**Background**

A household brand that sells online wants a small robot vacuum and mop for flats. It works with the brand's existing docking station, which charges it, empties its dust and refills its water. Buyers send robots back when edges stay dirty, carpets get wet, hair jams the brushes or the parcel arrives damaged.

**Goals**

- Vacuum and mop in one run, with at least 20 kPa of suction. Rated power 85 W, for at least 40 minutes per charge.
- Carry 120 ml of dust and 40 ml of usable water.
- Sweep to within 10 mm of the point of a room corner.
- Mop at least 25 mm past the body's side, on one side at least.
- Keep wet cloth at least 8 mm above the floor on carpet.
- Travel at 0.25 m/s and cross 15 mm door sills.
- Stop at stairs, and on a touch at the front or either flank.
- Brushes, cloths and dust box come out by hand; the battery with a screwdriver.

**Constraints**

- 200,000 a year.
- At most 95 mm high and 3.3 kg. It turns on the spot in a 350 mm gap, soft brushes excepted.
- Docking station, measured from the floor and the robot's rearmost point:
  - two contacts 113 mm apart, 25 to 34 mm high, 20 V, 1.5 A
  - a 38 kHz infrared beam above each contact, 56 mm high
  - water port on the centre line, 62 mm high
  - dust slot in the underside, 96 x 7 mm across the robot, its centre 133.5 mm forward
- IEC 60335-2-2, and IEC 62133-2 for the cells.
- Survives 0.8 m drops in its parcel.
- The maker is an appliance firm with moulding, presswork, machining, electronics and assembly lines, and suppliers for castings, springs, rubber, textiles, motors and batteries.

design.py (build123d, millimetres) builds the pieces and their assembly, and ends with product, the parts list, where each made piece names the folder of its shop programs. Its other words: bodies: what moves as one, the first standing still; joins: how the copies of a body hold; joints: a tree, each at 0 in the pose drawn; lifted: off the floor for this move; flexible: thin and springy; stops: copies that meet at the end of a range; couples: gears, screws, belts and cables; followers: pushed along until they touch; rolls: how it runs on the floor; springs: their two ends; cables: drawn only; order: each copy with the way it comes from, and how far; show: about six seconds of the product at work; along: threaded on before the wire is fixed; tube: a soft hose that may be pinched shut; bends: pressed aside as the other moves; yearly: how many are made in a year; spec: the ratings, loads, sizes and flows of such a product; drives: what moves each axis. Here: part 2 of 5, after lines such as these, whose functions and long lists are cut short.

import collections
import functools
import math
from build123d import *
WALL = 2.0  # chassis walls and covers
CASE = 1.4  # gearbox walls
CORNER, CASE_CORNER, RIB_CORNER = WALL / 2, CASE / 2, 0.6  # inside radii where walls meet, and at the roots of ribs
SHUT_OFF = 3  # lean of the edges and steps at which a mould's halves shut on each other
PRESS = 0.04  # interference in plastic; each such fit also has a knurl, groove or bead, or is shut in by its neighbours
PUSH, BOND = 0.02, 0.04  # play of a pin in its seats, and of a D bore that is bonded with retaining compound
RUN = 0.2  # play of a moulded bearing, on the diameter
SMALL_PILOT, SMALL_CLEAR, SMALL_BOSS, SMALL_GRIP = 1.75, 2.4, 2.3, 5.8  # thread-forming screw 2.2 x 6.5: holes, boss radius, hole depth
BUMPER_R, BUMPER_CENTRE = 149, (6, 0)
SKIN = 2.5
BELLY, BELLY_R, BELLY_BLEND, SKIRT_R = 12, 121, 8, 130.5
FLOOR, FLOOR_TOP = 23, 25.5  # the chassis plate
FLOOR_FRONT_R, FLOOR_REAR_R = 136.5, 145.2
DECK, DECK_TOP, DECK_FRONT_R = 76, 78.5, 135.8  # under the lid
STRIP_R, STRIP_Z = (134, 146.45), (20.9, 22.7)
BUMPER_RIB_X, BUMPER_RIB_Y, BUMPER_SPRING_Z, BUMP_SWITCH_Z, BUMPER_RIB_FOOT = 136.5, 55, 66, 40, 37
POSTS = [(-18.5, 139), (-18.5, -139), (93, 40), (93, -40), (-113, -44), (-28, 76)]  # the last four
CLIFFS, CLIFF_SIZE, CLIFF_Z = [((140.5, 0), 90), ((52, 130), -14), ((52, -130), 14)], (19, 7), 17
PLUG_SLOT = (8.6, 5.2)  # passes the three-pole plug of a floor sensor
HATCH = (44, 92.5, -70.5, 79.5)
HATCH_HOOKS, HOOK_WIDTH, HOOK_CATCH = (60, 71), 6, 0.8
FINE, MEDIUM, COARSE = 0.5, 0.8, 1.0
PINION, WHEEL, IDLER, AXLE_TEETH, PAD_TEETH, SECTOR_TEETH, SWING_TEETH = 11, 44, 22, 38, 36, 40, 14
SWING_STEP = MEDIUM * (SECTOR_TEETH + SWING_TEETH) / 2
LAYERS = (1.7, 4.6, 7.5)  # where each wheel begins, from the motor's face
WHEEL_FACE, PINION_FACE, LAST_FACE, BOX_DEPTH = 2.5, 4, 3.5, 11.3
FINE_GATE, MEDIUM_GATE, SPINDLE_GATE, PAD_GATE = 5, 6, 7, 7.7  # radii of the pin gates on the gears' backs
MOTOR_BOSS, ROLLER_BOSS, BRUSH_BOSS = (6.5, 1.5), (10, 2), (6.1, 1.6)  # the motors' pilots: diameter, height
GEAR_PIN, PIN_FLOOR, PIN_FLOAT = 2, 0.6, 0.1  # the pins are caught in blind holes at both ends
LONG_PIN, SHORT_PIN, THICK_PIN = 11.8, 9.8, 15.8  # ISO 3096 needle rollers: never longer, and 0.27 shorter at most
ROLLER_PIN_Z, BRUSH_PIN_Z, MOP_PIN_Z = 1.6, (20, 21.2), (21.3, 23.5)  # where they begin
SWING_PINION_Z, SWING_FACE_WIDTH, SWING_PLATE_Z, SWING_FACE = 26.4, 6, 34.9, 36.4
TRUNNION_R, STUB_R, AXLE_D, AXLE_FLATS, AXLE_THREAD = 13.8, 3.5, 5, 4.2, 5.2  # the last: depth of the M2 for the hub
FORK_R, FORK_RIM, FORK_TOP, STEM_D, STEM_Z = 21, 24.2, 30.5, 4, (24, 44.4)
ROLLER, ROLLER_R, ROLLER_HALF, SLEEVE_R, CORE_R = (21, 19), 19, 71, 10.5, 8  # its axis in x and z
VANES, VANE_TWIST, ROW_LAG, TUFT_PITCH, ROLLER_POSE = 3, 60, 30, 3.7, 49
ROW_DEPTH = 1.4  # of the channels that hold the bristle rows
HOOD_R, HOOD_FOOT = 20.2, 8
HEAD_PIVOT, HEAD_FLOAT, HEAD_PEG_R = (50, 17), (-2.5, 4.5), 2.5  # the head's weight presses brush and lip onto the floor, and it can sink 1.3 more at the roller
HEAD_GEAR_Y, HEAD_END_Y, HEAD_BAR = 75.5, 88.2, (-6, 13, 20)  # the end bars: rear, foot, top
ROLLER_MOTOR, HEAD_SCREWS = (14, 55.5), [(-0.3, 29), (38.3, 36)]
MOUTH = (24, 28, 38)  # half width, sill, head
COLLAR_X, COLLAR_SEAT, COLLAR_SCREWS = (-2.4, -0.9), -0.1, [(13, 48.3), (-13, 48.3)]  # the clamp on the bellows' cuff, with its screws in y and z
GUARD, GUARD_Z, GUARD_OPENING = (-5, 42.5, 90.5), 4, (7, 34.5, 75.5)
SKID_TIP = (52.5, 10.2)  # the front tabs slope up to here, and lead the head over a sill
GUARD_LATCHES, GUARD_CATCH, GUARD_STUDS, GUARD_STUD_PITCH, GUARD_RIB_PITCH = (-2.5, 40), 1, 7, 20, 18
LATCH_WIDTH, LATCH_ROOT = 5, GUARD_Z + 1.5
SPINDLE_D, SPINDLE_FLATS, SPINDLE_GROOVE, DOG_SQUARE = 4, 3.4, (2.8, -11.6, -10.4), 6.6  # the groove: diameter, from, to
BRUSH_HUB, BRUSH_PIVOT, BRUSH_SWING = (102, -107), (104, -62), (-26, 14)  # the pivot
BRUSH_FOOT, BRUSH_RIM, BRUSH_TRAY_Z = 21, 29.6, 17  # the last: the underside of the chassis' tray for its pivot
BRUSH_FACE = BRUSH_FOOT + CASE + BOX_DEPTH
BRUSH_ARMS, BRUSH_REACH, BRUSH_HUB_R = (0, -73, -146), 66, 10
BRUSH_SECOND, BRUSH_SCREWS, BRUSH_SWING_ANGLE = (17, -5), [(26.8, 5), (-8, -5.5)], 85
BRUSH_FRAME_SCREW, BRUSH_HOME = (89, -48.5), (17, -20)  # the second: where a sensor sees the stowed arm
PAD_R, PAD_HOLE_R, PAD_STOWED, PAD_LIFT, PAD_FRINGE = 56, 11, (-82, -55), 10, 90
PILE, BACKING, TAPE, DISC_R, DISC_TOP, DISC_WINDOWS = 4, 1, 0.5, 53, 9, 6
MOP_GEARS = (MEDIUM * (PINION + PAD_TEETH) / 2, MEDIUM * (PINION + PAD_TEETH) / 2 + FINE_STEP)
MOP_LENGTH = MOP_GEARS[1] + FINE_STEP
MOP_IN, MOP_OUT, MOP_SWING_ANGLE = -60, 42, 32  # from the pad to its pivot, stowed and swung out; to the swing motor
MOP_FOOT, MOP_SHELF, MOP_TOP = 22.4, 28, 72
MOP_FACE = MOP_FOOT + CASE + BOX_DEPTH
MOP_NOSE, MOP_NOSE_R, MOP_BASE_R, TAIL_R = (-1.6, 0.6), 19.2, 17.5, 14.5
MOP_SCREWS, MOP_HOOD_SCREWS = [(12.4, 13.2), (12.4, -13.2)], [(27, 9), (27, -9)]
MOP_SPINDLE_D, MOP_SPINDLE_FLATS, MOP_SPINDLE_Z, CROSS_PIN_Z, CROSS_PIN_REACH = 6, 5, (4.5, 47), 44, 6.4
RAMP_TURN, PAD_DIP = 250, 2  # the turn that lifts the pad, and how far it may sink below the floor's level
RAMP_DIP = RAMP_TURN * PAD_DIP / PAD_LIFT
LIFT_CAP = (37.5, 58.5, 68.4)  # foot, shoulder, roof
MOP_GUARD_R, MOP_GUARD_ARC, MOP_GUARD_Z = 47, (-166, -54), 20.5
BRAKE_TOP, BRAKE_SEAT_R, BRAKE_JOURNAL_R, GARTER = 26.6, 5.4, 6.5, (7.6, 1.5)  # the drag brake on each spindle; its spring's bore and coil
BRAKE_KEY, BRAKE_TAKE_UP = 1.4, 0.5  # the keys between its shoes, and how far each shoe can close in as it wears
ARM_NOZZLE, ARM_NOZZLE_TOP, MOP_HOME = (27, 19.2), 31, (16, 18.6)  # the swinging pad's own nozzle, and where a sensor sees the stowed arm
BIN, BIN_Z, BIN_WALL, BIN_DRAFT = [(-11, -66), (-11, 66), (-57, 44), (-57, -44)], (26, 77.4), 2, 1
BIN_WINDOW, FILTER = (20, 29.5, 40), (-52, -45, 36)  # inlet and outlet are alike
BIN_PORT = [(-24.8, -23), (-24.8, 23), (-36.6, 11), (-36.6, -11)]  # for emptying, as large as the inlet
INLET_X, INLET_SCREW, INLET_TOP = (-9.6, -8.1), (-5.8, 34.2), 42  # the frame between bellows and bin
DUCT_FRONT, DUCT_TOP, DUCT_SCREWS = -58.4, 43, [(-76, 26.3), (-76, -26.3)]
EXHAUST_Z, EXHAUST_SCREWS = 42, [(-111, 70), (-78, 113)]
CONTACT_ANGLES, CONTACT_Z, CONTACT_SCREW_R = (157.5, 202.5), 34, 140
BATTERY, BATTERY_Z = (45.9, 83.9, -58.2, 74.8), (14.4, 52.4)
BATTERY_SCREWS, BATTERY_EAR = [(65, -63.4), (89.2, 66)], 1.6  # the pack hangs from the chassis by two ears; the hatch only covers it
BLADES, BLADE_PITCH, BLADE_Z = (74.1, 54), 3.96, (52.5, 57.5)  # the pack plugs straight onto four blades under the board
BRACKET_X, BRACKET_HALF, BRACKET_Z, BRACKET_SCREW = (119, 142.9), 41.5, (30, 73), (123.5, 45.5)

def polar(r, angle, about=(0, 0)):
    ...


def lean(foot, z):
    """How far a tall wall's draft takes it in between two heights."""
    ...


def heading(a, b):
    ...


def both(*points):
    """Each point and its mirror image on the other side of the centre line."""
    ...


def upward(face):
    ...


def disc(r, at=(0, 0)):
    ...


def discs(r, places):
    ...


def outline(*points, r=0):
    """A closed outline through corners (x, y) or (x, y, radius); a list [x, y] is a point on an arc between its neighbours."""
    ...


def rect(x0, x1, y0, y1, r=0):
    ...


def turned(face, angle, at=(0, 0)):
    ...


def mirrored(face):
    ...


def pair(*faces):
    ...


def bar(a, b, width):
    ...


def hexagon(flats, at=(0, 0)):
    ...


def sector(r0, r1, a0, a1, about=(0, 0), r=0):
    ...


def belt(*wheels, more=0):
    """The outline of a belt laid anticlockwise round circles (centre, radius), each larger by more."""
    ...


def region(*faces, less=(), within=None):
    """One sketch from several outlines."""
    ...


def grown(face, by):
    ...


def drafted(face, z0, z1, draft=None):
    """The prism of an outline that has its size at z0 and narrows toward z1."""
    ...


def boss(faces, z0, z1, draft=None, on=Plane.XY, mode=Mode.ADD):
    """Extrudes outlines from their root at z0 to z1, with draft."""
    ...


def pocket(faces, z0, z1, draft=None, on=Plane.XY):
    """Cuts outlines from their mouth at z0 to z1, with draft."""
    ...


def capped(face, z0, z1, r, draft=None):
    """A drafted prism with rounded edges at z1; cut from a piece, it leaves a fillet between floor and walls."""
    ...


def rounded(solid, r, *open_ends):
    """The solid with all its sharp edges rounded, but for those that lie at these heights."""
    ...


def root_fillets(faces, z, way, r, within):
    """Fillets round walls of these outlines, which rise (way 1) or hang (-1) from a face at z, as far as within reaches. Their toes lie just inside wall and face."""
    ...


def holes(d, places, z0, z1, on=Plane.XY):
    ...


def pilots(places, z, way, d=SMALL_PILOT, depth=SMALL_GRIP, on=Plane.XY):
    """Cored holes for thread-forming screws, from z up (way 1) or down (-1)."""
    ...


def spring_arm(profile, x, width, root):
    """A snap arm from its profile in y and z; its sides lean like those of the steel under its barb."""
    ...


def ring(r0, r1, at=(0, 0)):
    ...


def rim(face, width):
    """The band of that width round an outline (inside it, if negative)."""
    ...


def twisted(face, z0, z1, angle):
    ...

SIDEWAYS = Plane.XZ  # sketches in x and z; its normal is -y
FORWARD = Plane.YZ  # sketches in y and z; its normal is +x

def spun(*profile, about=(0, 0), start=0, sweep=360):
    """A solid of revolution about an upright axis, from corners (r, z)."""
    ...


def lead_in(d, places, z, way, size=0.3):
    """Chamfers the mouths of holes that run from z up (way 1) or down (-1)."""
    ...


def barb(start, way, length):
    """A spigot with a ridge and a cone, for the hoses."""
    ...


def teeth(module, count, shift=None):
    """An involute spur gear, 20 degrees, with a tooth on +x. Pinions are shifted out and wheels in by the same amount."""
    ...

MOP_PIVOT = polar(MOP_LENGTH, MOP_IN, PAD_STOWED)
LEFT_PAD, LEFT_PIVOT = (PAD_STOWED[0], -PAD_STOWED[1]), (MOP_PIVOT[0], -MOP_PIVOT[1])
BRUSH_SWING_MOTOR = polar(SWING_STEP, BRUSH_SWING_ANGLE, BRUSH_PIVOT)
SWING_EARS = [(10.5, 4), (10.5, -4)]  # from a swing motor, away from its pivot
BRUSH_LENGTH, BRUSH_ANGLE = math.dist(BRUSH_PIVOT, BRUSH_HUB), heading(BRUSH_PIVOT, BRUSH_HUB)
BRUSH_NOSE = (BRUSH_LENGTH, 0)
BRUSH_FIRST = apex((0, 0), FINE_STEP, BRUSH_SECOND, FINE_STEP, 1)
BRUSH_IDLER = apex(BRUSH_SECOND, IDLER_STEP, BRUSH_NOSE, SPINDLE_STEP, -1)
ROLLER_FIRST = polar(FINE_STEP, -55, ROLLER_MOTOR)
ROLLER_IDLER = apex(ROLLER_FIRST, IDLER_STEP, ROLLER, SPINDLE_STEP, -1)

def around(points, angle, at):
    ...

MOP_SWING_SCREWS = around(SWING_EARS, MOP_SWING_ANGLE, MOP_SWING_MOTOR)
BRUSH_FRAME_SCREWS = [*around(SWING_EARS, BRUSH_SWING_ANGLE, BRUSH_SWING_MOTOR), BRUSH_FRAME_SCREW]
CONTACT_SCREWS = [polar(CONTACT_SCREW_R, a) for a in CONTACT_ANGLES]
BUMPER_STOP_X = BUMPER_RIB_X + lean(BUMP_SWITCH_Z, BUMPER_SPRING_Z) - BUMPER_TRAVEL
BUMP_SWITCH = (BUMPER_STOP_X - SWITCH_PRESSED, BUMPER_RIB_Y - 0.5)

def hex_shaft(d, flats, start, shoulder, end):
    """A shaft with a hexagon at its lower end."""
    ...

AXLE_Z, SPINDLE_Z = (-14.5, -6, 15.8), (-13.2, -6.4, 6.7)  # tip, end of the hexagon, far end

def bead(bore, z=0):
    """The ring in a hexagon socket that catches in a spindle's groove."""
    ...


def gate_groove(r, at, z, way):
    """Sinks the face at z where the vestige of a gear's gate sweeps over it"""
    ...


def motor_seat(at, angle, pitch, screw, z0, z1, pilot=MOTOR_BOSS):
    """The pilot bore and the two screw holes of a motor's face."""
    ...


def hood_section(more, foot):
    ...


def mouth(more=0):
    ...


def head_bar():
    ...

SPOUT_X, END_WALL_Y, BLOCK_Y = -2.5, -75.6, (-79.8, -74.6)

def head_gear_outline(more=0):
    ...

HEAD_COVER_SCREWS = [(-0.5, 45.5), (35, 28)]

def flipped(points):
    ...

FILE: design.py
def make_roller_gear_plate():
    """Carries the motor and closes the roller housing"""
    roller, first, idler, motor = flipped([ROLLER, ROLLER_FIRST, ROLLER_IDLER, ROLLER_MOTOR])
    with BuildPart() as plate:
        ears = [belt((at, 2.8), (ROLLER_IDLER, 5)) for at in HEAD_SCREWS + HEAD_COVER_SCREWS]
        boss(mirrored(region(head_gear_outline(CASE), hood_section(1.6, HOOD_FOOT), *ears)), 0, CASE)
        boss(disc(5.7, roller), CASE, LAYERS[2] - 0.2, 1)
        boss(region(disc(2.8, idler), less=[disc(11.55, first)]), CASE, LAYERS[2] - 0.2, 1)
        boss(disc(2.4, first), CASE, LAYERS[1] - 0.1, 2)
        holes(8 - PRESS, [roller], LAYERS[2], LAYERS[2] - 4.2)  # sintered bush 4 x 8 x 4
        pocket(disc(4.15, roller), LAYERS[2] - 0.2, LAYERS[2] - 1.5, 6)  # lead-in
        holes(SPINDLE_D + 0.6, [roller], 0, LAYERS[2])
        pocket(disc(4.7, roller), 0, 1.3, 3)
        motor_seat(motor, heading(motor, first) + 90, 16, 2.5, 0, CASE, ROLLER_BOSS)
        holes(GEAR_PIN + PUSH, [first, idler], ROLLER_PIN_Z, LAYERS[2])
        holes(SMALL_CLEAR, flipped(HEAD_SCREWS + HEAD_COVER_SCREWS), 0, CASE)
    return plate.part


def make_roller_gear_cover():
    """Its bar is the head's left pivot arm"""
    roller, first, idler, pivot = flipped([ROLLER, ROLLER_FIRST, ROLLER_IDLER, HEAD_PIVOT])
    top = BOX_DEPTH + CASE
    with BuildPart() as cover:
        boss(mirrored(head_gear_outline(CASE + 0.1)), top, CASE, 1)
        boss(discs(SMALL_BOSS + 0.1, flipped(HEAD_COVER_SCREWS)), top, CASE, 1)
        boss(mirrored(head_bar()), top, top - 2.2, 1)
        add(capped(mirrored(head_gear_outline()), CASE, BOX_DEPTH, CASE_CORNER), mode=Mode.SUBTRACT)
        boss(disc(HEAD_PEG_R, pivot), top - 2.2, 80 - HEAD_GEAR_Y)
        boss(disc(3.6, roller), top, top + 1.8, 2)
        holes(SPINDLE_D + 0.1, [roller], BOX_DEPTH, top + 1.8)
        pin_top = ROLLER_PIN_Z + LONG_PIN + PIN_FLOAT
        boss(discs(2.1, [first, idler]), top, pin_top + PIN_FLOOR)
        holes(GEAR_PIN + 0.05, [first, idler], CASE, pin_top)
        pilots(flipped(HEAD_COVER_SCREWS), CASE, 1)
    return cover.part


def make_roller_tube():
    with BuildPart() as tube:
        boss(ring(CORE_R - 2, CORE_R), -ROLLER_HALF, ROLLER_HALF, 0)
    return tube.part


def chevron(face):
    """Swept both ways from the middle, twisting back toward the ends."""
    half = twisted(face, 0, ROLLER_HALF, VANE_TWIST)
    return [half, half.mirror(Plane.XY)]


def row_section():
    """A bristle row, whose foot is bonded in a channel of the sleeve and shut in by the roller's end flanges."""
    return outline((SLEEVE_R - ROW_DEPTH, -1.1), (ROLLER_R - 0.05, -1.2), (ROLLER_R - 0.05, 1.2), (SLEEVE_R - ROW_DEPTH, 1.1))


def make_roller_sleeve():
    with BuildPart() as sleeve:
        boss(ring(CORE_R, SLEEVE_R), -ROLLER_HALF, ROLLER_HALF, 0)
        vane = outline((SLEEVE_R - 1, -1), (ROLLER_R - 0.05, -0.6), (ROLLER_R - 0.05, 0.6), (SLEEVE_R - 1, 1))
        for k in range(VANES):
            add(chevron(turned(vane, 360 * k / VANES)))
            add(chevron(turned(row_section(), ROW_LAG + 360 * k / VANES)), mode=Mode.SUBTRACT)
    return sleeve.part


@functools.cache
def make_bristle_row():
    """Bought: nylon tufts on a strip that follows the vane."""
    with BuildPart() as row:
        add(chevron(row_section()))
        count = round(ROLLER_HALF / TUFT_PITCH)
        add([drafted(ring(SLEEVE_R + 1, ROLLER_R + 1), (k + 0.5) * TUFT_PITCH - 0.45, (k + 0.5) * TUFT_PITCH + 0.45) for k in range(-count, count)], mode=Mode.SUBTRACT)
    return row.part


def roller_end():
    """A flange that keeps hair off the bearing, and a plug for the tube."""
    boss(disc(12.5), 0, 1.5)
    boss(disc(CORE_R - 2 - 0.02), 0, -8, 0.7)


def make_roller_drive_end():
    with BuildPart() as cap:
        roller_end()
        pocket(dog_outline(RUN / 2), 1.5, -1.5)  # its floor locates the roller on the dog's tip
        pocket(disc(4.4), -8, -3, 1)
        pocket(dog_outline(0.5), 1.5, 1, 30)  # lead-in
    return cap.part


def make_roller_idle_end():
    with BuildPart() as cap:
        roller_end()
        holes(3, [(0, 0)], 1.5, -6.5)
        pocket(ring(3.3, 4.7), -8, -1, 1)
    return cap.part


def dog_outline(more=0):
    half = DOG_SQUARE / 2 + more
    return rect(-half, half, -half, half, 0.8 + more)


def make_drive_dog():
    """The square on the spindle's hexagon, over which the roller slips"""
    with BuildPart() as dog:
        boss(dog_outline(), SPINDLE_Z[1] - 0.2, SPINDLE_Z[0], 1)
        pocket(hexagon(SPINDLE_FLATS - PRESS), SPINDLE_Z[1], SPINDLE_Z[0], 0)
        add(bead(3.55))
    return dog.part


def make_bearing_block():
    depth = BLOCK_Y[1] - BLOCK_Y[0]
    with BuildPart() as block:
        boss(rect(-6, 6, -6, 6, 1.5), 0, depth)
        holes(6 - PRESS, [(0, 0)], 0, 4)  # sintered bush 3 x 6 x 4
        lead_in(6, [(0, 0)], 0, 1)
    return block.part


def guard_windows(outer):
    """Under the latches' barbs, and as wide as the latches."""
    return pair(*(rect(x - LATCH_WIDTH / 2, x + LATCH_WIDTH / 2, HEAD_END_Y - GUARD_CATCH - 0.95, outer) for x in GUARD_LATCHES))


def guard_studs():
    return [(GUARD[0] + 3, (k - (GUARD_STUDS - 1) / 2) * GUARD_STUD_PITCH) for k in range(GUARD_STUDS)]


def make_roller_guard():
    rear, front, half = GUARD
    top, catch = GUARD_Z + 1.6, HEAD_BAR[2] + 0.1
    with BuildPart() as guard:
        plate = outline((rear, GUARD_Z), (front - 6, GUARD_Z), (front, GUARD_Z + 2.4), (front, HOOD_FOOT), (front - 1.4, HOOD_FOOT), (front - 1.4, GUARD_Z + 3.4), (front - 6.3, top), (rear, top))
        boss(plate, -half, half, 0, SIDEWAYS)
        boss(rect(ROLLER[0] - HOOD_R - 1.7, ROLLER[0] - HOOD_R - 0.1, -HEAD_END_Y + 2, HEAD_GEAR_Y + CASE), top, HOOD_FOOT)  # rear lip
        tip_x, tip_z = SKID_TIP
        skid = outline((front - 1, GUARD_Z + 2.4), (front, GUARD_Z + 2.4), (tip_x - 0.6, tip_z - 0.2), (tip_x, tip_z + 0.6), (tip_x, tip_z + 1.3), (front + 1, HOOD_FOOT), (front - 1, HOOD_FOOT))
        for y in (81.5, -half):  # front tabs
            boss(skid, y, y + half - 81.5, 0, SIDEWAYS)
        boss(pair(rect(-13, rear, 78.5, half)), GUARD_Z, top)  # finger tabs
        boss(pair(rect(-13, -11.6, 78.5, half)), top, HOOD_FOOT)
        boss(pair(rect(-11.4, -10.2, 78.5, half)), GUARD_Z, GUARD_Z - 0.6)  # their grip ridges
        boss(pair(*(rect(front - 0.5, front + 0.8, y - 0.7, y + 0.7) for y in range(GUARD_RIB_PITCH // 2, 64, GUARD_RIB_PITCH))), GUARD_Z + 2.6, HOOD_FOOT)  # ribs on the front lip
        pocket(rect(*GUARD_OPENING[:2], -GUARD_OPENING[2], GUARD_OPENING[2], 1), GUARD_Z, top)
        pocket(guard_windows(HEAD_END_Y + 0.4), LATCH_ROOT, GUARD_Z)
        pocket(guard_windows(HEAD_END_Y + 0.4), LATCH_ROOT, HOOD_FOOT, SHUT_OFF)
        # the barbs slope at 55 degrees: each holds 8 N, and a pull on the finger tabs frees them
        barb = HEAD_END_Y - GUARD_CATCH
        latch = outline((HEAD_END_Y + 0.4, LATCH_ROOT), (HEAD_END_Y + 2, LATCH_ROOT), (HEAD_END_Y + 1.5, catch + 2.8), (HEAD_END_Y + 0.6, catch + 2.8),
                        (barb, catch + 1), (barb, catch + 0.7 * GUARD_CATCH), (HEAD_END_Y + 0.05, catch - 0.05))
        for x in GUARD_LATCHES:
            for face in (latch, upward(latch.mirror(Plane.YZ))):
                add(spring_arm(face, x, LATCH_WIDTH, LATCH_ROOT))
        boss(rect(ROLLER[0] - 4, ROLLER[0] + 4, BLOCK_Y[0] + 1.4, BLOCK_Y[0] + 3.2), top, ROLLER[1] - 6.1)  # rest and end stop of the bearing block
        boss(rect(ROLLER[0] - 4, ROLLER[0] + 4, BLOCK_Y[0] - 2, BLOCK_Y[0] - 0.1), top, ROLLER[1])
        boss(rect(8, 14, 4.1 - HEAD_END_Y, 5.3 - HEAD_END_Y), top, HOOD_FOOT + 3)  # guides inside the head's ends
        boss(rect(36, 41, HEAD_END_Y - 3.7, HEAD_END_Y - 2.3), top, HEAD_BAR[1] + 2.5)
        boss(pair(*(rect(ROLLER[0] + s * (HOOD_R - 0.1), ROLLER[0] + s * (HOOD_R - 1.5), 52, 64) for s in (1, -1))), top - 0.2, HOOD_FOOT + 2.5)  # and inside its front and rear walls
        boss(discs(1.2, guard_studs()), GUARD_Z, GUARD_Z - 1.8)
    return guard.part


def make_guard_strip():
    with BuildPart() as strip:
        boss(rect(GUARD[0] + 0.3, GUARD[0] + 5.7, -GUARD[2], GUARD[2]), GUARD_Z - 1.5, GUARD_Z)
        holes(2.4, guard_studs(), GUARD_Z - 1.5, GUARD_Z)
    return strip.part


SCRAPER = [(GUARD_OPENING[0] + x, z) for x, z in ((-2.5, GUARD_Z), (-2.5, GUARD_Z - 1), (-0.2, GUARD_Z - 1), (-2.5, 0), (-1.5, 0), (1.2, GUARD_Z - 1), (1.2, GUARD_Z))]


def make_scraper():
    """A rubber lip that trails on the floor and shuts the nozzle behind the roller."""
    with BuildPart() as scraper:
        boss(outline(*SCRAPER), -GUARD_OPENING[2], GUARD_OPENING[2], 0, SIDEWAYS)
    return scraper.part


def bin_window(more=0):
    return rect(-BIN_WINDOW[0] - more, BIN_WINDOW[0] + more, BIN_WINDOW[1] - more, BIN_WINDOW[2] + more, 2 + more)


BELLOWS_FOLD, BELLOWS_WALL, CUFF = -5.5, 0.9, 2.4  # the cuff's outside, from the spout's bore


def make_bellows():
    """A collar clamps its beaded cuff on the head's spout, and its foot is glued to the inlet frame. The fold unrolls to 7.3 or more, and the head's float asks for 6.9."""
    end, foot, fold = COLLAR_SEAT - 0.1, INLET_X[1], 5.2
    root = lambda more: rect(-MOUTH[0] - more, MOUTH[0] + more, MOUTH[1] - more, BIN_WINDOW[2] + more, 3 + more)
    outside = [(end, mouth(CUFF + 0.3)), (COLLAR_X[1] + 0.1, mouth(CUFF + 0.3)), (COLLAR_X[1], mouth(CUFF)), (SPOUT_X - 0.2, mouth(CUFF)), (BELLOWS_FOLD + 0.7, mouth(fold + BELLOWS_WALL)),
               (BELLOWS_FOLD - 0.7, mouth(fold + BELLOWS_WALL)), (foot + 0.4, root(1.8)), (foot, root(1.8))]
    inside = [(end, mouth(1.4)), (SPOUT_X - 0.6, mouth(1.4)), (BELLOWS_FOLD, mouth(fold)), (foot + 1, root(0.8)), (foot + BELLOWS_WALL, bin_window()), (foot, bin_window())]
    with BuildPart() as bellows:
        for sections, mode in ((outside, Mode.ADD), (inside, Mode.SUBTRACT)):
            add(Solid.make_loft([face.moved(Pos(0, 0, x)).outer_wire() for x, face in sections], ruled=True), mode=mode)
    return bellows.part


def make_bellows_collar():
    """Squeezes the cuff by a quarter, behind its bead"""
    back, front = COLLAR_X
    with BuildPart() as collar:
        boss(region(mouth(CUFF + 1.3), *(belt(((y, z), 2.6), ((y, MOUTH[2]), 2.6)) for y, z in COLLAR_SCREWS), less=[mouth(CUFF - 0.25)]), back, front)
        boss(discs(SMALL_BOSS, COLLAR_SCREWS), front, COLLAR_SEAT)
        holes(SMALL_CLEAR, COLLAR_SCREWS, back, COLLAR_SEAT)
    return collar.part


def screw_slot(screw, side, z, open_end):
    """A slot for an upright screw in a piece that is drawn in y and z; it opens along x, the mould's pull, and flares that way."""
    x, y = screw[0], side * screw[1]
    slot = belt(((x, y), SMALL_CLEAR / 2), ((open_end, y), SMALL_CLEAR / 2 + abs(open_end - x) * math.sin(math.radians(SHUT_OFF))))
    reach = math.copysign(2, open_end - x)
    return drafted(slot, z - 1, z + 3, 0).moved(FORWARD.location.inverse()) & drafted(rect(y - 3, y + 3, z - 0.8, z + 2.8), open_end + reach, x - reach, SHUT_OFF)


def inlet_slots():
    return [screw_slot(INLET_SCREW, s, INLET_TOP, INLET_SCREW[0] + 5) for s in (1, -1)]


def make_inlet_frame():
    """Stands still between the bellows and the bin's gasket"""
    back, front = INLET_X
    with BuildPart() as frame:
        boss(rect(-INLET_SCREW[1] - 0.5, INLET_SCREW[1] + 0.5, FLOOR_TOP, INLET_TOP + WALL + 1, 1), back, front)
        boss([rect(s * (INLET_SCREW[1] - 3), s * (INLET_SCREW[1] + 3), INLET_TOP, INLET_TOP + WALL) for s in (1, -1)], front - 0.8, INLET_SCREW[0] + 2.6, 0.5)
        pocket(bin_window(), back, front)
        add(inlet_slots(), mode=Mode.SUBTRACT)
    return frame.part


# ---------------------------------------------------------------- side brush; x runs from the pivot to the hub
def brush_outline(more=0):
    """Bent away from the bumper's notch."""
    body = belt(((0, 0), TAIL_R - CASE), (BRUSH_SECOND, 12.1), (BRUSH_IDLER, 9.9), (BRUSH_FIRST, 11.9), more=more)
    return region(body, belt((BRUSH_IDLER, 9.7), (BRUSH_NOSE, 10.3), more=more))

def brush_crown(more=0):
    return belt(((0, 0), TAIL_R - CASE - 0.1), (BRUSH_FIRST, 11.8), more=more)


def sector_teeth(first, last):
    """Whole teeth of the swing gear between two angles."""
    pitch = 360 / SECTOR_TEETH
    return region(teeth(MEDIUM, SECTOR_TEETH), within=sector(TAIL_R - 1, 20, (math.floor(first / pitch) - 1.5) * pitch, (math.ceil(last / pitch) + 1.5) * pitch))


def brush_sector():
    middle = BRUSH_SWING_ANGLE - BRUSH_ANGLE
    return sector_teeth(middle - BRUSH_SWING[1], middle - BRUSH_SWING[0])


BAND_Z, NECK_Z = (22.6, 28), 16.6


def make_brush_arm():
    floor = BRUSH_FOOT + CASE
    with BuildPart() as arm:
        boss(brush_outline(CASE), BRUSH_RIM, BRUSH_FOOT)
        boss(brush_sector(), BRUSH_RIM, BRUSH_RIM - 4, 0)
        add(rounded(drafted(brush_outline(), BRUSH_RIM, floor), CASE_CORNER, BRUSH_RIM), mode=Mode.SUBTRACT)
        gate_groove(SPINDLE_GATE, BRUSH_NOSE, floor, -1)
        boss(disc(STUB_R), BRUSH_FOOT, 16.4)  # pivot
        pocket(disc(STUB_R - CASE), floor, 17.8)
        boss(disc(8.4, BRUSH_NOSE), BRUSH_FOOT, NECK_Z)
        root_fillets([disc(8.38, BRUSH_NOSE)], BRUSH_FOOT, -1, RIB_CORNER, ring(7.5, 10, BRUSH_NOSE))
        add(capped(ring(5.35, 7.05, BRUSH_NOSE), NECK_Z, BRUSH_FOOT, RIB_CORNER), mode=Mode.SUBTRACT)
        boss(disc(2.4, BRUSH_FIRST), floor, BRUSH_FACE - LAYERS[0] - WHEEL_FACE - PINION_FACE - 0.2)
        holes(8 - PRESS, [BRUSH_NOSE], NECK_Z, NECK_Z + 4)  # sintered bush 4 x 8 x 4
        lead_in(8, [BRUSH_NOSE], NECK_Z, 1)
        holes(SPINDLE_D + 0.6, [BRUSH_NOSE], NECK_Z, floor)
        boss(discs(2.2, [BRUSH_SECOND, BRUSH_IDLER]), BRUSH_FOOT, BRUSH_PIN_Z[0] - PIN_FLOOR)
        boss(disc(2.2, BRUSH_FIRST), BRUSH_FOOT, BRUSH_PIN_Z[1] - PIN_FLOOR)
        holes(GEAR_PIN + PUSH, [BRUSH_SECOND, BRUSH_IDLER], BRUSH_PIN_Z[0], BRUSH_RIM)
        holes(GEAR_PIN + PUSH, [BRUSH_FIRST], BRUSH_PIN_Z[1], BRUSH_RIM)
        holes(SMALL_CLEAR, BRUSH_SCREWS, BRUSH_FOOT, floor)
    return arm.part


def make_brush_cover():
    floor, last = BRUSH_FOOT + CASE, BRUSH_FACE - LAYERS[2] + 0.2
    with BuildPart() as cover:
        boss(brush_outline(CASE), BRUSH_RIM, BRUSH_RIM + 0.6)
        boss(brush_outline(CASE - 0.7), BRUSH_RIM + 0.6, BRUSH_RIM + CASE, 2)
        boss(brush_crown(CASE), BRUSH_RIM + 0.6, BRUSH_FACE, 1.5)
        add(capped(brush_crown(), BRUSH_RIM, BRUSH_FACE - CASE, CASE_CORNER), mode=Mode.SUBTRACT)
        gate_groove(FINE_GATE, BRUSH_FIRST, BRUSH_FACE - CASE, 1)
        boss(disc(11.8), BRUSH_FACE, BRUSH_FACE + 5, 1)  # upper journal, round the motor
        add(capped(disc(10.4), BRUSH_FACE + 5, BRUSH_FACE, CASE_CORNER, 1), mode=Mode.SUBTRACT)
        boss(disc(2.2, BRUSH_SCREWS[0]), BRUSH_RIM, floor)
        boss(disc(2.2, BRUSH_SCREWS[1]), BRUSH_FACE - CASE, floor)
        boss([disc(3.6, BRUSH_NOSE), region(disc(2.4, BRUSH_IDLER), less=[disc(11.55, BRUSH_SECOND)])], BRUSH_RIM, last)
        holes(SPINDLE_D + 0.1, [BRUSH_NOSE], last, BRUSH_RIM + 0.2)
        pin_top = BRUSH_PIN_Z[0] + LONG_PIN + PIN_FLOAT
        boss(discs(1.9, [BRUSH_SECOND, BRUSH_IDLER]), BRUSH_RIM + CASE, pin_top + PIN_FLOOR)
        holes(GEAR_PIN + 0.05, [BRUSH_SECOND, BRUSH_IDLER], last, pin_top)
        holes(GEAR_PIN + 0.05, [BRUSH_FIRST], BRUSH_RIM, BRUSH_PIN_Z[1] + LONG_PIN + PIN_FLOAT)
        motor_seat((0, 0), heading((0, 0), BRUSH_FIRST) + 90, 12, 2, BRUSH_FACE - CASE, BRUSH_FACE, BRUSH_BOSS)
        pilots(BRUSH_SCREWS, floor, 1)
    return cover.part


def make_nose_band():
    """The rubbing band round the arm's nose."""
    r = 10.3 + CASE - 0.05
    with BuildPart() as band:
        boss(sector(r, r + 1, -70, 83), *BAND_Z, 0)
    return band.part


BRUSH_Z, BRUSH_TIP, BRISTLE_WAY = (8.2, 17), polar(31, 22.5), -18  # an arm ends at the tip, and its tuft runs on at that angle


def brush_slope(low, high):
    """The cone in which the arms lie, between two heights above their underside."""
    return spun((0, BRUSH_Z[0] + low), (12, BRUSH_Z[0] + low), (36, 3.4 + low), (36, 3.4 + high), (12, BRUSH_Z[0] + high), (0, BRUSH_Z[0] + high))


def make_side_brush():
    with BuildPart() as brush:
        along = lambda forward, aside: around([(forward, aside)], BRISTLE_WAY, BRUSH_TIP)[0]
        blade = outline(polar(7.5, 52), list(polar(19, 36)), along(0, -2.3), along(0, 2.3), list(polar(21.3, 47.5)), polar(8.5, 88))
        add([drafted(turned(blade, a), 2, 13) & brush_slope(0, 3.6) for a in BRUSH_ARMS])
        boss(disc(BRUSH_HUB_R), *BRUSH_Z)
        pocket(ring(4, BRUSH_HUB_R - 1.3), BRUSH_Z[1], BRUSH_Z[0] + 3.8)
        pocket(disc(4.1), BRUSH_Z[1], 16.2)
        pocket(hexagon(SPINDLE_FLATS - PRESS), 16.2, 9.3, 0)
        add(bead(2.85, BRUSH_FACE - LAYERS[2] - LAST_FACE))
        add([make_bristle_tuft().moved(Rot(0, 0, a)) for a in BRUSH_ARMS], mode=Mode.SUBTRACT)
    return brush.part


@functools.cache
def make_bristle_tuft():
    """Bought: a bundle of nylon filaments, bent where it lies on the floor."""
    length = math.dist(BRUSH_TIP, (BRUSH_REACH, 0))
    with BuildPart() as tuft:
        side = outline((-4, 6.2), (0, 5.4), [length / 2, 1.3], (length, 0), (length, 1.3), [length / 2, 2.7], (0, 7), (-4, 7.8))
        boss(side, -3, 3, 0, Plane(Location((*BRUSH_TIP, 0), BRISTLE_WAY) * SIDEWAYS.location))
        boss(turned(outline((-4, -1.1), (0, -1.1), (length, -2.2), (length, 2.2), (0, 1.1), (-4, 1.1)), BRISTLE_WAY, BRUSH_TIP), 0, 9, 0, mode=Mode.INTERSECT)
    return tuft.part


def swing_plate(*more):
    """The seat of a swing motor at the origin; x points away from the pivot."""
    boss(region(rect(-6, 13.5, -6.6, 6.6, 2), *more), SWING_PLATE_Z, SWING_FACE)
    boss(rect(5.2, 6.8, -6, 6), SWING_FACE, SWING_PLATE_Z + 8)  # clocks the gearbox
    holes(4.2, [(0, 0)], SWING_PLATE_Z, SWING_FACE)
    holes(1.8, [(0, 4.5), (0, -4.5)], SWING_PLATE_Z, SWING_FACE)
    holes(SMALL_CLEAR, SWING_EARS, SWING_PLATE_Z, SWING_FACE)


def make_swing_mount():
    with BuildPart() as mount:
        swing_plate()
    return mount.part


def make_brush_frame():
    """Holds the brush arm's upper journal and its swing motor"""
    pivot = (-SWING_STEP, 0)
    ear = around([(BRUSH_FRAME_SCREW[0] - BRUSH_SWING_MOTOR[0], BRUSH_FRAME_SCREW[1] - BRUSH_SWING_MOTOR[1])], -BRUSH_SWING_ANGLE, (0, 0))[0]
    with BuildPart() as frame:
        swing_plate(belt((pivot, 14.2), (ear, 2.8)), rect(-12, 0, -6.6, 6.6))
        boss(disc(13.8, pivot), SWING_PLATE_Z, BRUSH_FACE + 0.2)
        boss(disc(13.8, pivot), SWING_FACE, SWING_PLATE_Z + 3.4)
        pocket(disc(11.8 + RUN / 2 + 0.04, pivot), BRUSH_FACE, SWING_PLATE_Z + 3.4, 0.5)
        holes(SMALL_CLEAR, [ear], SWING_PLATE_Z, SWING_FACE)
    return frame.part


# ---------------------------------------------------------------- mop units; x runs from the pad to the pivot
MOP_TAIL, HOOD_SLOT_ANGLE = (MOP_LENGTH, 0), -35


def mop_outline(more=0):
    return belt(((0, 0), MOP_BASE_R), (MOP_TAIL, TAIL_R), more=more)


def mop_tub(more=0):
    middle = ((MOP_GEARS[0] + 1, 0), 15.2)
    return belt(((0, 0), MOP_BASE_R - 0.1), middle, ((MOP_GEARS[1], 0), 5.6), middle, more=more)


def mop_hood_outline(more=0):
    return belt((MOP_NOSE, MOP_NOSE_R), (MOP_TAIL, TAIL_R), more=more)


def mop_sector():
    return sector_teeth(MOP_SWING_ANGLE - MOP_OUT, MOP_SWING_ANGLE - MOP_IN).moved(Pos(*MOP_TAIL))


@functools.cache
def make_mop_base():
    floor, top = MOP_FOOT + CASE, MOP_FACE - CASE
    with BuildPart() as base:
        boss(mop_outline(), top, MOP_SHELF)
        boss(mop_tub(), MOP_SHELF, MOP_FOOT)
        boss(mop_sector(), top, MOP_SHELF, 0)
        add([capped(mop_outline(-CASE), top, MOP_SHELF + CASE, CASE_CORNER), capped(mop_tub(-CASE), MOP_SHELF + CASE + CASE_CORNER, floor, CASE_CORNER)], mode=Mode.SUBTRACT)
        gate_groove(PAD_GATE, (0, 0), floor, -1)
        boss(discs(SMALL_BOSS, MOP_SCREWS), floor, top)
        boss(disc(STUB_R, MOP_TAIL), MOP_SHELF, 21.2)  # pivot
        pocket(disc(STUB_R - CASE, MOP_TAIL), MOP_SHELF + CASE, 22.6)
        boss(ring(BRAKE_SEAT_R, BRAKE_JOURNAL_R), floor, BRAKE_TOP)  # the pad gear's journal, round the drag brake
        boss([rect(s * 3.4, s * (BRAKE_SEAT_R + 0.5), -BRAKE_KEY / 2, BRAKE_KEY / 2) for s in (1, -1)], floor, floor + 1)  # keys between its shoes
        holes(MOP_SPINDLE_D + RUN, [(0, 0)], MOP_FOOT, floor)
        lead_in(MOP_SPINDLE_D + RUN, [(0, 0)], MOP_FOOT, 1)
        boss(disc(2.4, (MOP_GEARS[1], 0)), floor, MOP_FACE - LAYERS[0] - WHEEL_FACE - PINION_FACE - 0.2)
        boss(disc(2.2, (MOP_GEARS[0], 0)), MOP_FOOT, MOP_PIN_Z[0] - PIN_FLOOR)
        for x, z in zip(MOP_GEARS, MOP_PIN_Z):
            holes(GEAR_PIN + PUSH, [(x, 0)], z, top)
        pilots(MOP_SCREWS, top, -1)
        pilots(MOP_SCREWS, MOP_FOOT, 1)
    return base.part


@functools.cache
def make_mop_plate():
    """Closes the gearbox and carries the motor"""
    under, roof = MOP_FACE - CASE, MOP_TOP - 1.6
    with BuildPart() as plate:
        boss(mop_hood_outline(), under, MOP_FACE)
        boss(region(rim(mop_hood_outline(-CASE - 0.1), -1.2), within=rect(-30, 6, -30, 30)), MOP_FACE, MOP_FACE + 2)  # spigot for the hood
        boss(discs(3.4, MOP_HOOD_SCREWS), MOP_FACE, roof, 0.5)
        pocket(discs(2, MOP_HOOD_SCREWS), under, roof - 7.5, 0.5)
        pilots(MOP_HOOD_SCREWS, roof, -1)
        boss(disc(8.8), MOP_FACE, MOP_FACE + 1.6)
        holes(14.2 + RUN, [(0, 0)], under, MOP_FACE + 1.6)
        lead_in(14.2 + RUN, [(0, 0)], under, 1)
        boss(disc(2, (MOP_GEARS[0], 0)), under, MOP_FACE - LAYERS[1] + 0.2)
        boss(region(disc(2.2, (MOP_GEARS[1], 0)), less=[disc(12.25, MOP_TAIL)]), MOP_FACE, MOP_PIN_Z[1] + LONG_PIN + PIN_FLOAT + PIN_FLOOR)
        for x, z in zip(MOP_GEARS, MOP_PIN_Z):
            holes(GEAR_PIN + 0.05, [(x, 0)], under - 4, z + LONG_PIN + PIN_FLOAT)
        gate_groove(FINE_GATE, (MOP_GEARS[1], 0), under, 1)
        motor_seat(MOP_TAIL, 90, 17, 2.5, under, MOP_FACE)
        holes(SMALL_CLEAR, MOP_SCREWS, under, MOP_FACE)
    return plate.part


def hood_slot():
    """For the motor's lead"""
    return drafted(turned(rect(11.5, 16, -1.6, 1.6), HOOD_SLOT_ANGLE, MOP_TAIL), MOP_TOP - 1.6 - CASE_CORNER - 0.1, MOP_FACE, -SHUT_OFF)


@functools.cache
def make_mop_hood():
    roof = MOP_TOP - 1.6
    with BuildPart() as hood:
        boss(mop_hood_outline(), MOP_FACE, MOP_TOP, 0.5)
        fillet(hood.edges().group_by(Axis.Z)[-1], 0.8)
        add([capped(mop_hood_outline(-CASE), MOP_FACE, roof, CASE_CORNER, 0.5), hood_slot()], mode=Mode.SUBTRACT)
        boss(disc(STUB_R, MOP_TAIL), MOP_TOP, DECK - 0.4)  # upper pivot
        pocket(disc(STUB_R - CASE, MOP_TAIL), roof, DECK - 1.8)
        holes(SMALL_CLEAR, MOP_HOOD_SCREWS, roof, MOP_TOP)
    return hood.part


def pad_gear(side):
    """Its sleeve ends in a greased helical ramp and a lug
    Forward, the lug's back drives the spindle's cross pin, which floats over the ramp's foot under the spring. Backward, the drag brake holds the spindle, and the pin climbs."""
    foot, seat, rise = MOP_FACE - LAYERS[2] - LAST_FACE, CROSS_PIN_Z - PAD_DIP - 1.25, PAD_LIFT / RAMP_TURN
    inner, outer, top = 4.6, 6.8, LIFT_CAP[1] - CASE - 0.3
    start, end, climb = 4.2 - RAMP_DIP, 360 - RAMP_DIP, RAMP_TURN + RAMP_DIP + 20
    with BuildPart() as gear:
        boss(teeth(MEDIUM, PAD_TEETH), foot, foot + LAST_FACE, 0)
        pocket(ring(8.4, 11.8), foot + LAST_FACE, foot + 2, 3)
        boss(disc(7.2), foot + LAST_FACE, seat, 1)
        wall = drafted(region(sector(inner, outer, start - 2, end), less=[bar((0, 0), polar(9, end), 2.46)]), seat, top, 0.5)
        section = rect(inner - 0.5, outer + 0.5, seat - 14, seat).moved(Plane.XZ.location)
        ramp = Solid.sweep(section, Edge.make_helix(360 * rise, climb * rise, inner, (0, 0, seat)), is_frenet=True).moved(Rot(0, 0, start))
        lug = drafted(region(sector(1, 8, RAMP_TURN, end), less=[bar((0, 0), polar(9, RAMP_TURN), 2.3)]), seat, top, 0.5)
        add([wall & ramp, wall & lug])
        pocket(disc(BRAKE_JOURNAL_R + RUN / 2), foot, BRAKE_TOP + 0.1)
        holes(MOP_SPINDLE_D + RUN, [(0, 0)], foot, 30)
        ribs = [turned(rect((MOP_SPINDLE_D + RUN) / 2 + 0.1, 5, -0.6, 0.6), a) for a in range(0, 360, 60)]  # they guide the spindle
        pocket(region(disc(inner), less=ribs), seat, 29.5, 0.5)
        if side < 0:
            mirror(about=Plane.XZ, mode=Mode.REPLACE)
    return gear.part


def make_left_pad_gear():
    """A left-hand ramp: the pad mops turning clockwise, its front edge inward."""
    return pad_gear(-1)


def make_right_pad_gear():
    return pad_gear(1)


@functools.cache
def make_brake_shoe():
    """A garter spring presses two of them on the spindle and takes up their wear."""
    floor, half = MOP_FOOT + CASE, rect(-10, 10, BRAKE_KEY / 2 + BRAKE_TAKE_UP, BRAKE_SEAT_R - 0.6)  # a flat on the flange makes room for the gate's vestige
    with BuildPart() as shoe:
        boss(region(ring(MOP_SPINDLE_D / 2, BRAKE_SEAT_R - 0.2), within=half), floor, floor + 1)
        boss(region(ring(MOP_SPINDLE_D / 2, GARTER[0] / 2), within=half), floor + 1, BRAKE_TOP - 0.1)
        lead_in(MOP_SPINDLE_D, [(0, 0)], BRAKE_TOP - 0.1, -1, 0.25)
    return shoe.part


@functools.cache
def make_lift_cap():
    """Slips over the pad gear's sleeve and seats the pad spring, whose thrust its pip passes to the hood"""
    foot, shoulder, roof = LIFT_CAP
    with BuildPart() as cap:
        boss(disc(8.5), foot, shoulder)
        boss(disc(4.7), shoulder, roof + 1.3, 1)
        boss(disc(1.5), roof + 1.3, MOP_TOP - 1.65)
        pocket(disc(7 + RUN / 2), foot, shoulder - CASE)
        pocket(disc(3.35), shoulder - CASE, roof, 1)
        lead_in(14 + RUN, [(0, 0)], foot, 1)
    return cap.part


@functools.cache
def make_pad_spindle():
    with BuildPart() as spindle:
        add(hex_shaft(MOP_SPINDLE_D, MOP_SPINDLE_FLATS, MOP_SPINDLE_Z[0], 12, MOP_SPINDLE_Z[1]))
        holes(2.5, [(0, CROSS_PIN_Z)], -4, 4, FORWARD)
    return spindle.part


@functools.cache
def make_pad_disc():
    foot = PILE + BACKING + 2 * TAPE
    with BuildPart() as plate:
        boss(disc(DISC_R), foot, foot + WALL)
        boss(ring(DISC_R - 1.6, DISC_R), foot + WALL, DISC_TOP)
        windows = [sector(27, 44, a + 7, a + 360 / DISC_WINDOWS - 7, r=3) for a in range(0, 360, 360 // DISC_WINDOWS)]
        boss([grown(w, 1.3) for w in windows], foot + WALL, DISC_TOP)
        pocket(windows, foot, DISC_TOP)
        boss(disc(PAD_HOLE_R - 0.5), foot, 1)
        root_fillets([disc(PAD_HOLE_R - 0.52)], foot, -1, 0.8, disc(PAD_HOLE_R + 1))
        add(capped(disc(PAD_HOLE_R - 2.2), foot + WALL, 2.5, 0.8), mode=Mode.SUBTRACT)
        boss(disc(4.6), 2.5, 11.8)
        root_fillets([disc(4.58)], 2.5, 1, 0.8, disc(6))
        pocket(hexagon(MOP_SPINDLE_FLATS + RUN), 11.8, MOP_SPINDLE_Z[0] - 2, 0)  # the magnet lies at its foot
        lead_in(MOP_SPINDLE_FLATS + RUN, [(0, 0)], 11.8, -1, 0.6)
    return plate.part


@functools.cache
def make_pad_backing():
    with BuildPart() as backing:
        boss(ring(PAD_HOLE_R, PAD_R - 1.5), PILE, PILE + BACKING)
    return backing.part


@functools.cache
def make_loop_fleece():
    with BuildPart() as fleece:
        boss(ring(PAD_HOLE_R, PAD_R - 2), PILE + BACKING, PILE + BACKING + TAPE)
    return fleece.part


@functools.cache
def make_hook_tape():
    with BuildPart() as tape:
        boss(ring(PAD_HOLE_R + 1, 26), PILE + BACKING + TAPE, PILE + BACKING + 2 * TAPE)
    return tape.part


@functools.cache
def make_pad_pile():
    """Bought: tufted microfibre cloth."""
    with BuildPart() as pile:
        step, points = 360 / PAD_FRINGE, []
        for k in range(PAD_FRINGE):
            reach = PAD_R - (0, 1, 0.4)[k % 3]
            points += [polar(PAD_R - 4, k * step), polar(reach - 1, (k + 0.1) * step), list(polar(reach, (k + 0.42) * step)), polar(reach - 1, (k + 0.74) * step), polar(PAD_R - 4, (k + 0.84) * step)]
        boss(outline(*points), 0, PILE, 0)
        holes(2 * PAD_HOLE_R, [(0, 0)], 0, PILE)
        pocket([ring(r, r + 0.8) for r in range(PAD_HOLE_R + 4, PAD_R - 5, 4)], 0, 1.2)  # between the rows of tufts
    return pile.part


def make_mop_guard():
    """It also carries the swinging pad's nozzle"""
    with BuildPart() as guard:
        first, last = MOP_GUARD_ARC
        fan = outline(polar(MOP_GUARD_R, first), list(polar(MOP_GUARD_R, (first + last) / 2)), polar(MOP_GUARD_R, last), (18, -12), (0, 0), (-15, 8))
        boss(region(fan, belt(((0, 0), MOP_BASE_R - 0.3), (MOP_SCREWS[1], 3.6), (MOP_SCREWS[0], 3.6)), belt((MOP_SCREWS[0], 3.4), (ARM_NOZZLE, 3.4))), MOP_GUARD_Z, MOP_FOOT)
        boss(disc(1.9, ARM_NOZZLE), MOP_FOOT, ARM_NOZZLE_TOP - 5, 2)
        add(barb((*ARM_NOZZLE, ARM_NOZZLE_TOP - 5), (0, 0, 1), 5))
        holes(1, [ARM_NOZZLE], MOP_GUARD_Z, ARM_NOZZLE_TOP)
        holes(12, [(0, 0)], MOP_GUARD_Z, MOP_FOOT)
        holes(5, [(MOP_GEARS[0], 0)], MOP_GUARD_Z, MOP_FOOT)
        holes(SMALL_CLEAR, MOP_SCREWS, MOP_GUARD_Z, MOP_FOOT)
    return guard.part


def make_mop_guard_edge():
    with BuildPart() as edge:
        boss(sector(MOP_GUARD_R, MOP_GUARD_R + 2.6, *MOP_GUARD_ARC, r=0.8), MOP_FOOT + 0.2, MOP_FOOT - 2.8)
    return edge.part


# ---------------------------------------------------------------- chassis
def cliff_outline(at, angle, more=0):
    return turned(rect(-CLIFF_SIZE[0] / 2 - more, CLIFF_SIZE[0] / 2 + more, -CLIFF_SIZE[1] / 2 - more, CLIFF_SIZE[1] / 2 + more, 1 + more), angle, at)


CLIFF_LEADS = [polar(4, angle, at) for at, angle in CLIFFS]


def plug_slot(at, angle):
    return turned(rect(-PLUG_SLOT[0] / 2, PLUG_SLOT[0] / 2, -PLUG_SLOT[1] / 2, PLUG_SLOT[1] / 2, 0.6), angle, at)


def belly(less=0):
    """The dished underside ahead of the wheels."""
    edge = STRIP_Z[0] - 0.3
    return spun((0, BELLY + less), (BELLY_R - 0.4 * less, BELLY + less, BELLY_BLEND - less), (SKIRT_R - less, edge + 0.45 * less), (SKIRT_R - less, FLOOR), (0, FLOOR), about=BUMPER_CENTRE, start=180)


def brush_sweep(more):
    """The room that the brush arm takes over its whole swing."""
    ends = [turned(brush_outline(CASE + more), BRUSH_ANGLE + a, BRUSH_PIVOT) for a in BRUSH_SWING]
    return region(*ends, sector(0, BRUSH_LENGTH + 13.2, *(BRUSH_ANGLE + a for a in BRUSH_SWING), BRUSH_PIVOT), disc(17.2, BRUSH_PIVOT),
                  outline((90, -110), (124, -68), (150, -75), (110, -140)))


def mop_sweep():
    """The room of the right mop unit's tub; its ends are the swing's stops."""
    ends = [turned(mop_tub(0.15), a, polar(-MOP_LENGTH, a, MOP_PIVOT)) for a in (MOP_IN, MOP_OUT)]
    reach, way = math.dist(MOP_TAIL, ARM_NOZZLE), heading(MOP_TAIL, ARM_NOZZLE)
    nozzle = sector(reach - 2.5, reach + 2.5, MOP_IN + way - 6, MOP_OUT + way, MOP_PIVOT, 2)
    return region(*ends, nozzle, sector(7.6, MOP_LENGTH + MOP_BASE_R + 0.6, MOP_IN + 180, MOP_OUT + 180, MOP_PIVOT))


def left_tub(more):
    return turned(mop_tub(more), -MOP_IN, LEFT_PAD)


def battery_bay(more=0):
    x0, x1, y0, y1 = BATTERY
    return rect(x0 - more, x1 + more, y0 - more, y1 + more, 1 + more)


def battery_ears(more=0):
    (x, y), (u, v) = BATTERY_SCREWS
    return [belt(((x, y), 2.8), ((x, BATTERY[2] + 2), 3.2), more=more), belt(((u, v), 2.8), ((BATTERY[1] - 3, v), 3.2), more=more)]


def bin_outline(more=0):
    return grown(outline(*BIN, r=5), more) if more else outline(*BIN, r=5)


def brush_tray():
    return region(sector(0, 18.8, 50, 156, BRUSH_PIVOT), disc(5.6, BRUSH_PIVOT))


def head_saddles():
    return pair(rect(HEAD_PIVOT[0] - 4.6, HEAD_PIVOT[0] + 4.6, 80.5, HEAD_END_Y - 2.6))


def bump_pedestal(side):
    """Carries a bumper switch; its front is the bumper's stop."""
    x, y = BUMP_SWITCH
    return rect(x - 2, BUMPER_STOP_X + lean(FLOOR_TOP, BUMP_SWITCH_Z), side * (y - 5.2), side * (y + 5.2), 2)


def bin_port(more=0):
    return grown(outline(*BIN_PORT, r=2), more) if more else outline(*BIN_PORT, r=2)


def port_opening():
    return bin_port(2.8)


def blade_outline(more=0):
    x, y = BLADES
    return rect(x - 3.5 - more, x + 3.5 + more, y - 8.2 - more, y + 8.2 + more, 1 + more)


def hook_windows():
    return [rect(x - 3.4, x + 3.4, y + s * 0.15, y - s * 2.6) for x in HATCH_HOOKS for y, s in ((HATCH[2], -1), (HATCH[3], 1))]


CASTER_ROOF, CASTER_SEAT = 25.4, FORK_TOP + 0.1
CHASSIS_RIBS = [(POSTS[5], (-28, 92.5)), (POSTS[5], (-28, 59.2)), (POSTS[5], (-9, 76)), (EXHAUST_SCREWS[0], polar(144, 146)), (EXHAUST_SCREWS[1], polar(144, 124)), (EXHAUST_SCREWS[0], EXHAUST_SCREWS[1]),
                ((-39.5, 123.5), polar(144, 113)), (POSTS[2], (85, 40)), (POSTS[2], (116, 40)), ((85, 75), (85, 110)), ((85, 94), (102, 94)), ((-14, -85), (-14, -64.2)), ((-29.4, -131.7), (-44, -137))]
CURVED_WALLS = [(FLOOR_FRONT_R - 0.2, DECK - 1, 30, 51, BUMPER_CENTRE), (70.7, DECK - 1, 128, 160, MOP_PIVOT),
                *((FLOOR_REAR_R - 0.2, EXHAUST_Z - 0.5, *arc, (0, 0)) for arc in ((99, 154), (244, 261)))]  # outer radius, top, from, to, centre
SMALL_BOSSES = [(MOP_SWING_SCREWS + BRUSH_FRAME_SCREWS, SWING_PLATE_Z), (both(BRACKET_SCREW), BRACKET_Z[0]), (CONTACT_SCREWS, CONTACT_Z),
                (DUCT_SCREWS, DUCT_TOP - 1.6), (EXHAUST_SCREWS, EXHAUST_Z), (both(INLET_SCREW), INLET_TOP)]  # places, and the height of their tops


def curved_wall(r, top, first, last, about):
    slant = lean(FLOOR_TOP, top)
    return spun((r - SKIN, FLOOR_TOP), (r, FLOOR_TOP), (r - slant, top), (r - SKIN + slant, top), about=about, start=first, sweep=last - first)
